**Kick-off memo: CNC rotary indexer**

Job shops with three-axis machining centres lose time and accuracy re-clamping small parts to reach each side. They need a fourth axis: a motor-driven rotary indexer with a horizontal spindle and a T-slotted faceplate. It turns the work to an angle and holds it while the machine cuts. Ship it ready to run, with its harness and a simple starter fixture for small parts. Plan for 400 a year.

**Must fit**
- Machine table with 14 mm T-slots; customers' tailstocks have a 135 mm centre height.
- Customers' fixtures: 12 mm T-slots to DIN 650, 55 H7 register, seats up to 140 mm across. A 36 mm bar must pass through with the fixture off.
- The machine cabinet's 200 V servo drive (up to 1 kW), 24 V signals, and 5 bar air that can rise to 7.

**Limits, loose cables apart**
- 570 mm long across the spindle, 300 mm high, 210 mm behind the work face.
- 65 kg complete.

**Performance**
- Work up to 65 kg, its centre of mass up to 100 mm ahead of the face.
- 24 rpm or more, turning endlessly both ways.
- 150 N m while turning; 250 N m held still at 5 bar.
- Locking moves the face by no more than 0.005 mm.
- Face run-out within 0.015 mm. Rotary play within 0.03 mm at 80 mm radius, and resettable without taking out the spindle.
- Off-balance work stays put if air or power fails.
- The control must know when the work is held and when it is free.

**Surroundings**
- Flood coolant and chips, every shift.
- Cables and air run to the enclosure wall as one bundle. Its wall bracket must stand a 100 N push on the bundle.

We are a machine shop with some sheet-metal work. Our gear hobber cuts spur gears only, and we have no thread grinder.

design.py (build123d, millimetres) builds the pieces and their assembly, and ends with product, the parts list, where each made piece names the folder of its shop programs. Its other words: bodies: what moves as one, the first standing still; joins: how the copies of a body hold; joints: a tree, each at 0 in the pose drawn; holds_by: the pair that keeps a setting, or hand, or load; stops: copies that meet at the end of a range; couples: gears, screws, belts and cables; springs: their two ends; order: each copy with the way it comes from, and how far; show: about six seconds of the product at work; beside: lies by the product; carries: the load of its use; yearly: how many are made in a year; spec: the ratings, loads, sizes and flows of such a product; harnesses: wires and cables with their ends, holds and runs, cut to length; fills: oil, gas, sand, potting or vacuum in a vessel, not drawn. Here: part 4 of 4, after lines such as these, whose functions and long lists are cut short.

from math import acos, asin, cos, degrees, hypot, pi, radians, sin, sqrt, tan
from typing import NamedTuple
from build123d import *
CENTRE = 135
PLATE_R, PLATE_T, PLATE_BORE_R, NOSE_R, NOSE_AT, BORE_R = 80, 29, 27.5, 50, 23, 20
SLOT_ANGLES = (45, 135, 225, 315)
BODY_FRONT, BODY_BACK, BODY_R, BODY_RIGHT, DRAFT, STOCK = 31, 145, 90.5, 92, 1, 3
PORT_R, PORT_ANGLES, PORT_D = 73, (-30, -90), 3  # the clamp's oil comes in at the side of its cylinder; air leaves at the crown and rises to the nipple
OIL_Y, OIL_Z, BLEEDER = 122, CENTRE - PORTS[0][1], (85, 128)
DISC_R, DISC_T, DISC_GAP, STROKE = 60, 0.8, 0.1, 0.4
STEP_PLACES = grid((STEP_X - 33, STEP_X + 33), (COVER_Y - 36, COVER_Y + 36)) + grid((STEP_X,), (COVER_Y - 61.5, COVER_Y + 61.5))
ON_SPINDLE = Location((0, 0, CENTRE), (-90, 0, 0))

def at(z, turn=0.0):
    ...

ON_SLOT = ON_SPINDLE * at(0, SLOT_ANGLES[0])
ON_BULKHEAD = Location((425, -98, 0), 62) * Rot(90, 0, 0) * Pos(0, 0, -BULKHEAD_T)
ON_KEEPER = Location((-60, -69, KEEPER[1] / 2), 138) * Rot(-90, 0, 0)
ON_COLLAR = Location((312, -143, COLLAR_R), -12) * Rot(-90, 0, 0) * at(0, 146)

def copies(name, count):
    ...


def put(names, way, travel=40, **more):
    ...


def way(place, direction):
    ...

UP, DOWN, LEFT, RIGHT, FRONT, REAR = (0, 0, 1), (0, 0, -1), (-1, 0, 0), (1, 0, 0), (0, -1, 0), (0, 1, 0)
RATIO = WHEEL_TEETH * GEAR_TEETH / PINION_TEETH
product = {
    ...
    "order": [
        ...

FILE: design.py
        put("Step gasket", UP), put("Step lid", UP), put(copies("Step screw", len(STEP_PLACES)), UP),
        {"group": "bulkhead", "steps": [{"put": ["Saddle-1"]}, put("Bulkhead", way(ON_BULKHEAD, UP)), put(copies("Bulkhead screw", 2), way(ON_BULKHEAD, UP))]},
        {"group": "keeper", "steps": [{"put": ["Saddle-2"]}, put("Keeper plate", way(ON_KEEPER, UP)), put(copies("Keeper screw", 2), way(ON_KEEPER, UP))]},
        put("@bulkhead", RIGHT, 80), put("@keeper", FRONT, 80),
        put("Lid gasket", UP), put("Lid", UP), put(copies("Lid screw", 8), UP), put("Panel gasket", RIGHT, 10), put("End panel", RIGHT, 10), put(copies("Panel screw", 12), RIGHT, 10),
        put("Flap", UP, 60), put("Flap strip", UP), put(copies("Strip screw", 3), UP), put("Plug washer", UP), put("Oil plug", UP),
        put("V-ring", FRONT), put("Faceplate", FRONT), put(copies("Faceplate screw", 4), FRONT), put(copies("Faceplate pin", 2), FRONT),
        *[put(name, way(ON_SPINDLE * at(0, a), RIGHT), 45) for name, a in zip(copies("T-nut", 4), SLOT_ANGLES)],
        put("Fixture disc", FRONT), put(copies("Fixture screw", 4), FRONT), put("Fixture block", FRONT), put(copies("Block screw", 2), FRONT), put("Locating pin", UP, 15),
        put("Nose plate", FRONT), put(copies("Nose screw", 2), FRONT), put("Strap", UP), put("Strap screw", UP), put("Jack nut", UP), put("Jack screw", UP),
        {"group": "collar", "steps": [{"put": ["Stop collar-1"]}, put("Collar screw", way(ON_COLLAR, RIGHT))]}, put("@collar", FRONT),
    ],
    "show": [
        {"move": {"motor": -90 * RATIO}, "seconds": 1.5}, {"move": {"clamp": STROKE}, "seconds": 0.4}, {"move": {"clamp": 0}, "seconds": 0.4},
        {"move": {"motor": -360 * RATIO}, "seconds": 3.3}, {"move": {"clamp": STROKE}, "seconds": 0.4},
    ],
    "carries": [{"on": ["Fixture disc-1"], "newtons": 750}],
    "fills": [{"in": "Body-1", "of": "mineral oil", "litres": 0.38}, {"in": "Oil cup-1", "of": "mineral oil", "litres": 0.015}],  # to the middle of the sight glass; the clamp's reserve
    "beside": ["Stop collar-1", "Collar screw-1"],
    "spec": {
        "mates": [["Faceplate-1", "T-slot 12", list((ON_SLOT * Pos(PLATE_R - 8, 0)).position), list(way(ON_SLOT, RIGHT))], ["T-nut-1", "T-nut 12"],
                  ["Motor gear-1", "keyed hub 19"], ["Body-1", "G1/8 port"]],
        "work": [{"drive": "motor", "by": "motor", "out": "table", "travel": 360 / RATIO, "newtons": 206000, "rated": 4000}],  # N mm, with the worm running in oil
        "loads": [{"joint": "table", "newton_metres": 206}, {"in": "Bearing carrier-1", "bar": 56}],  # oil at the highest air pressure, 7 bar
        "flows": [{"of": "oil", "bar": 40, "in": [BODY_RIGHT - 12, OIL_Y, OIL_Z], "out": [BLEEDER[0] - 10, BLEEDER[1], CENTRE + PORT_R], "bore": 2}],
        "volts": 200, "watts": 1000, "grams": 59000,
    },
}
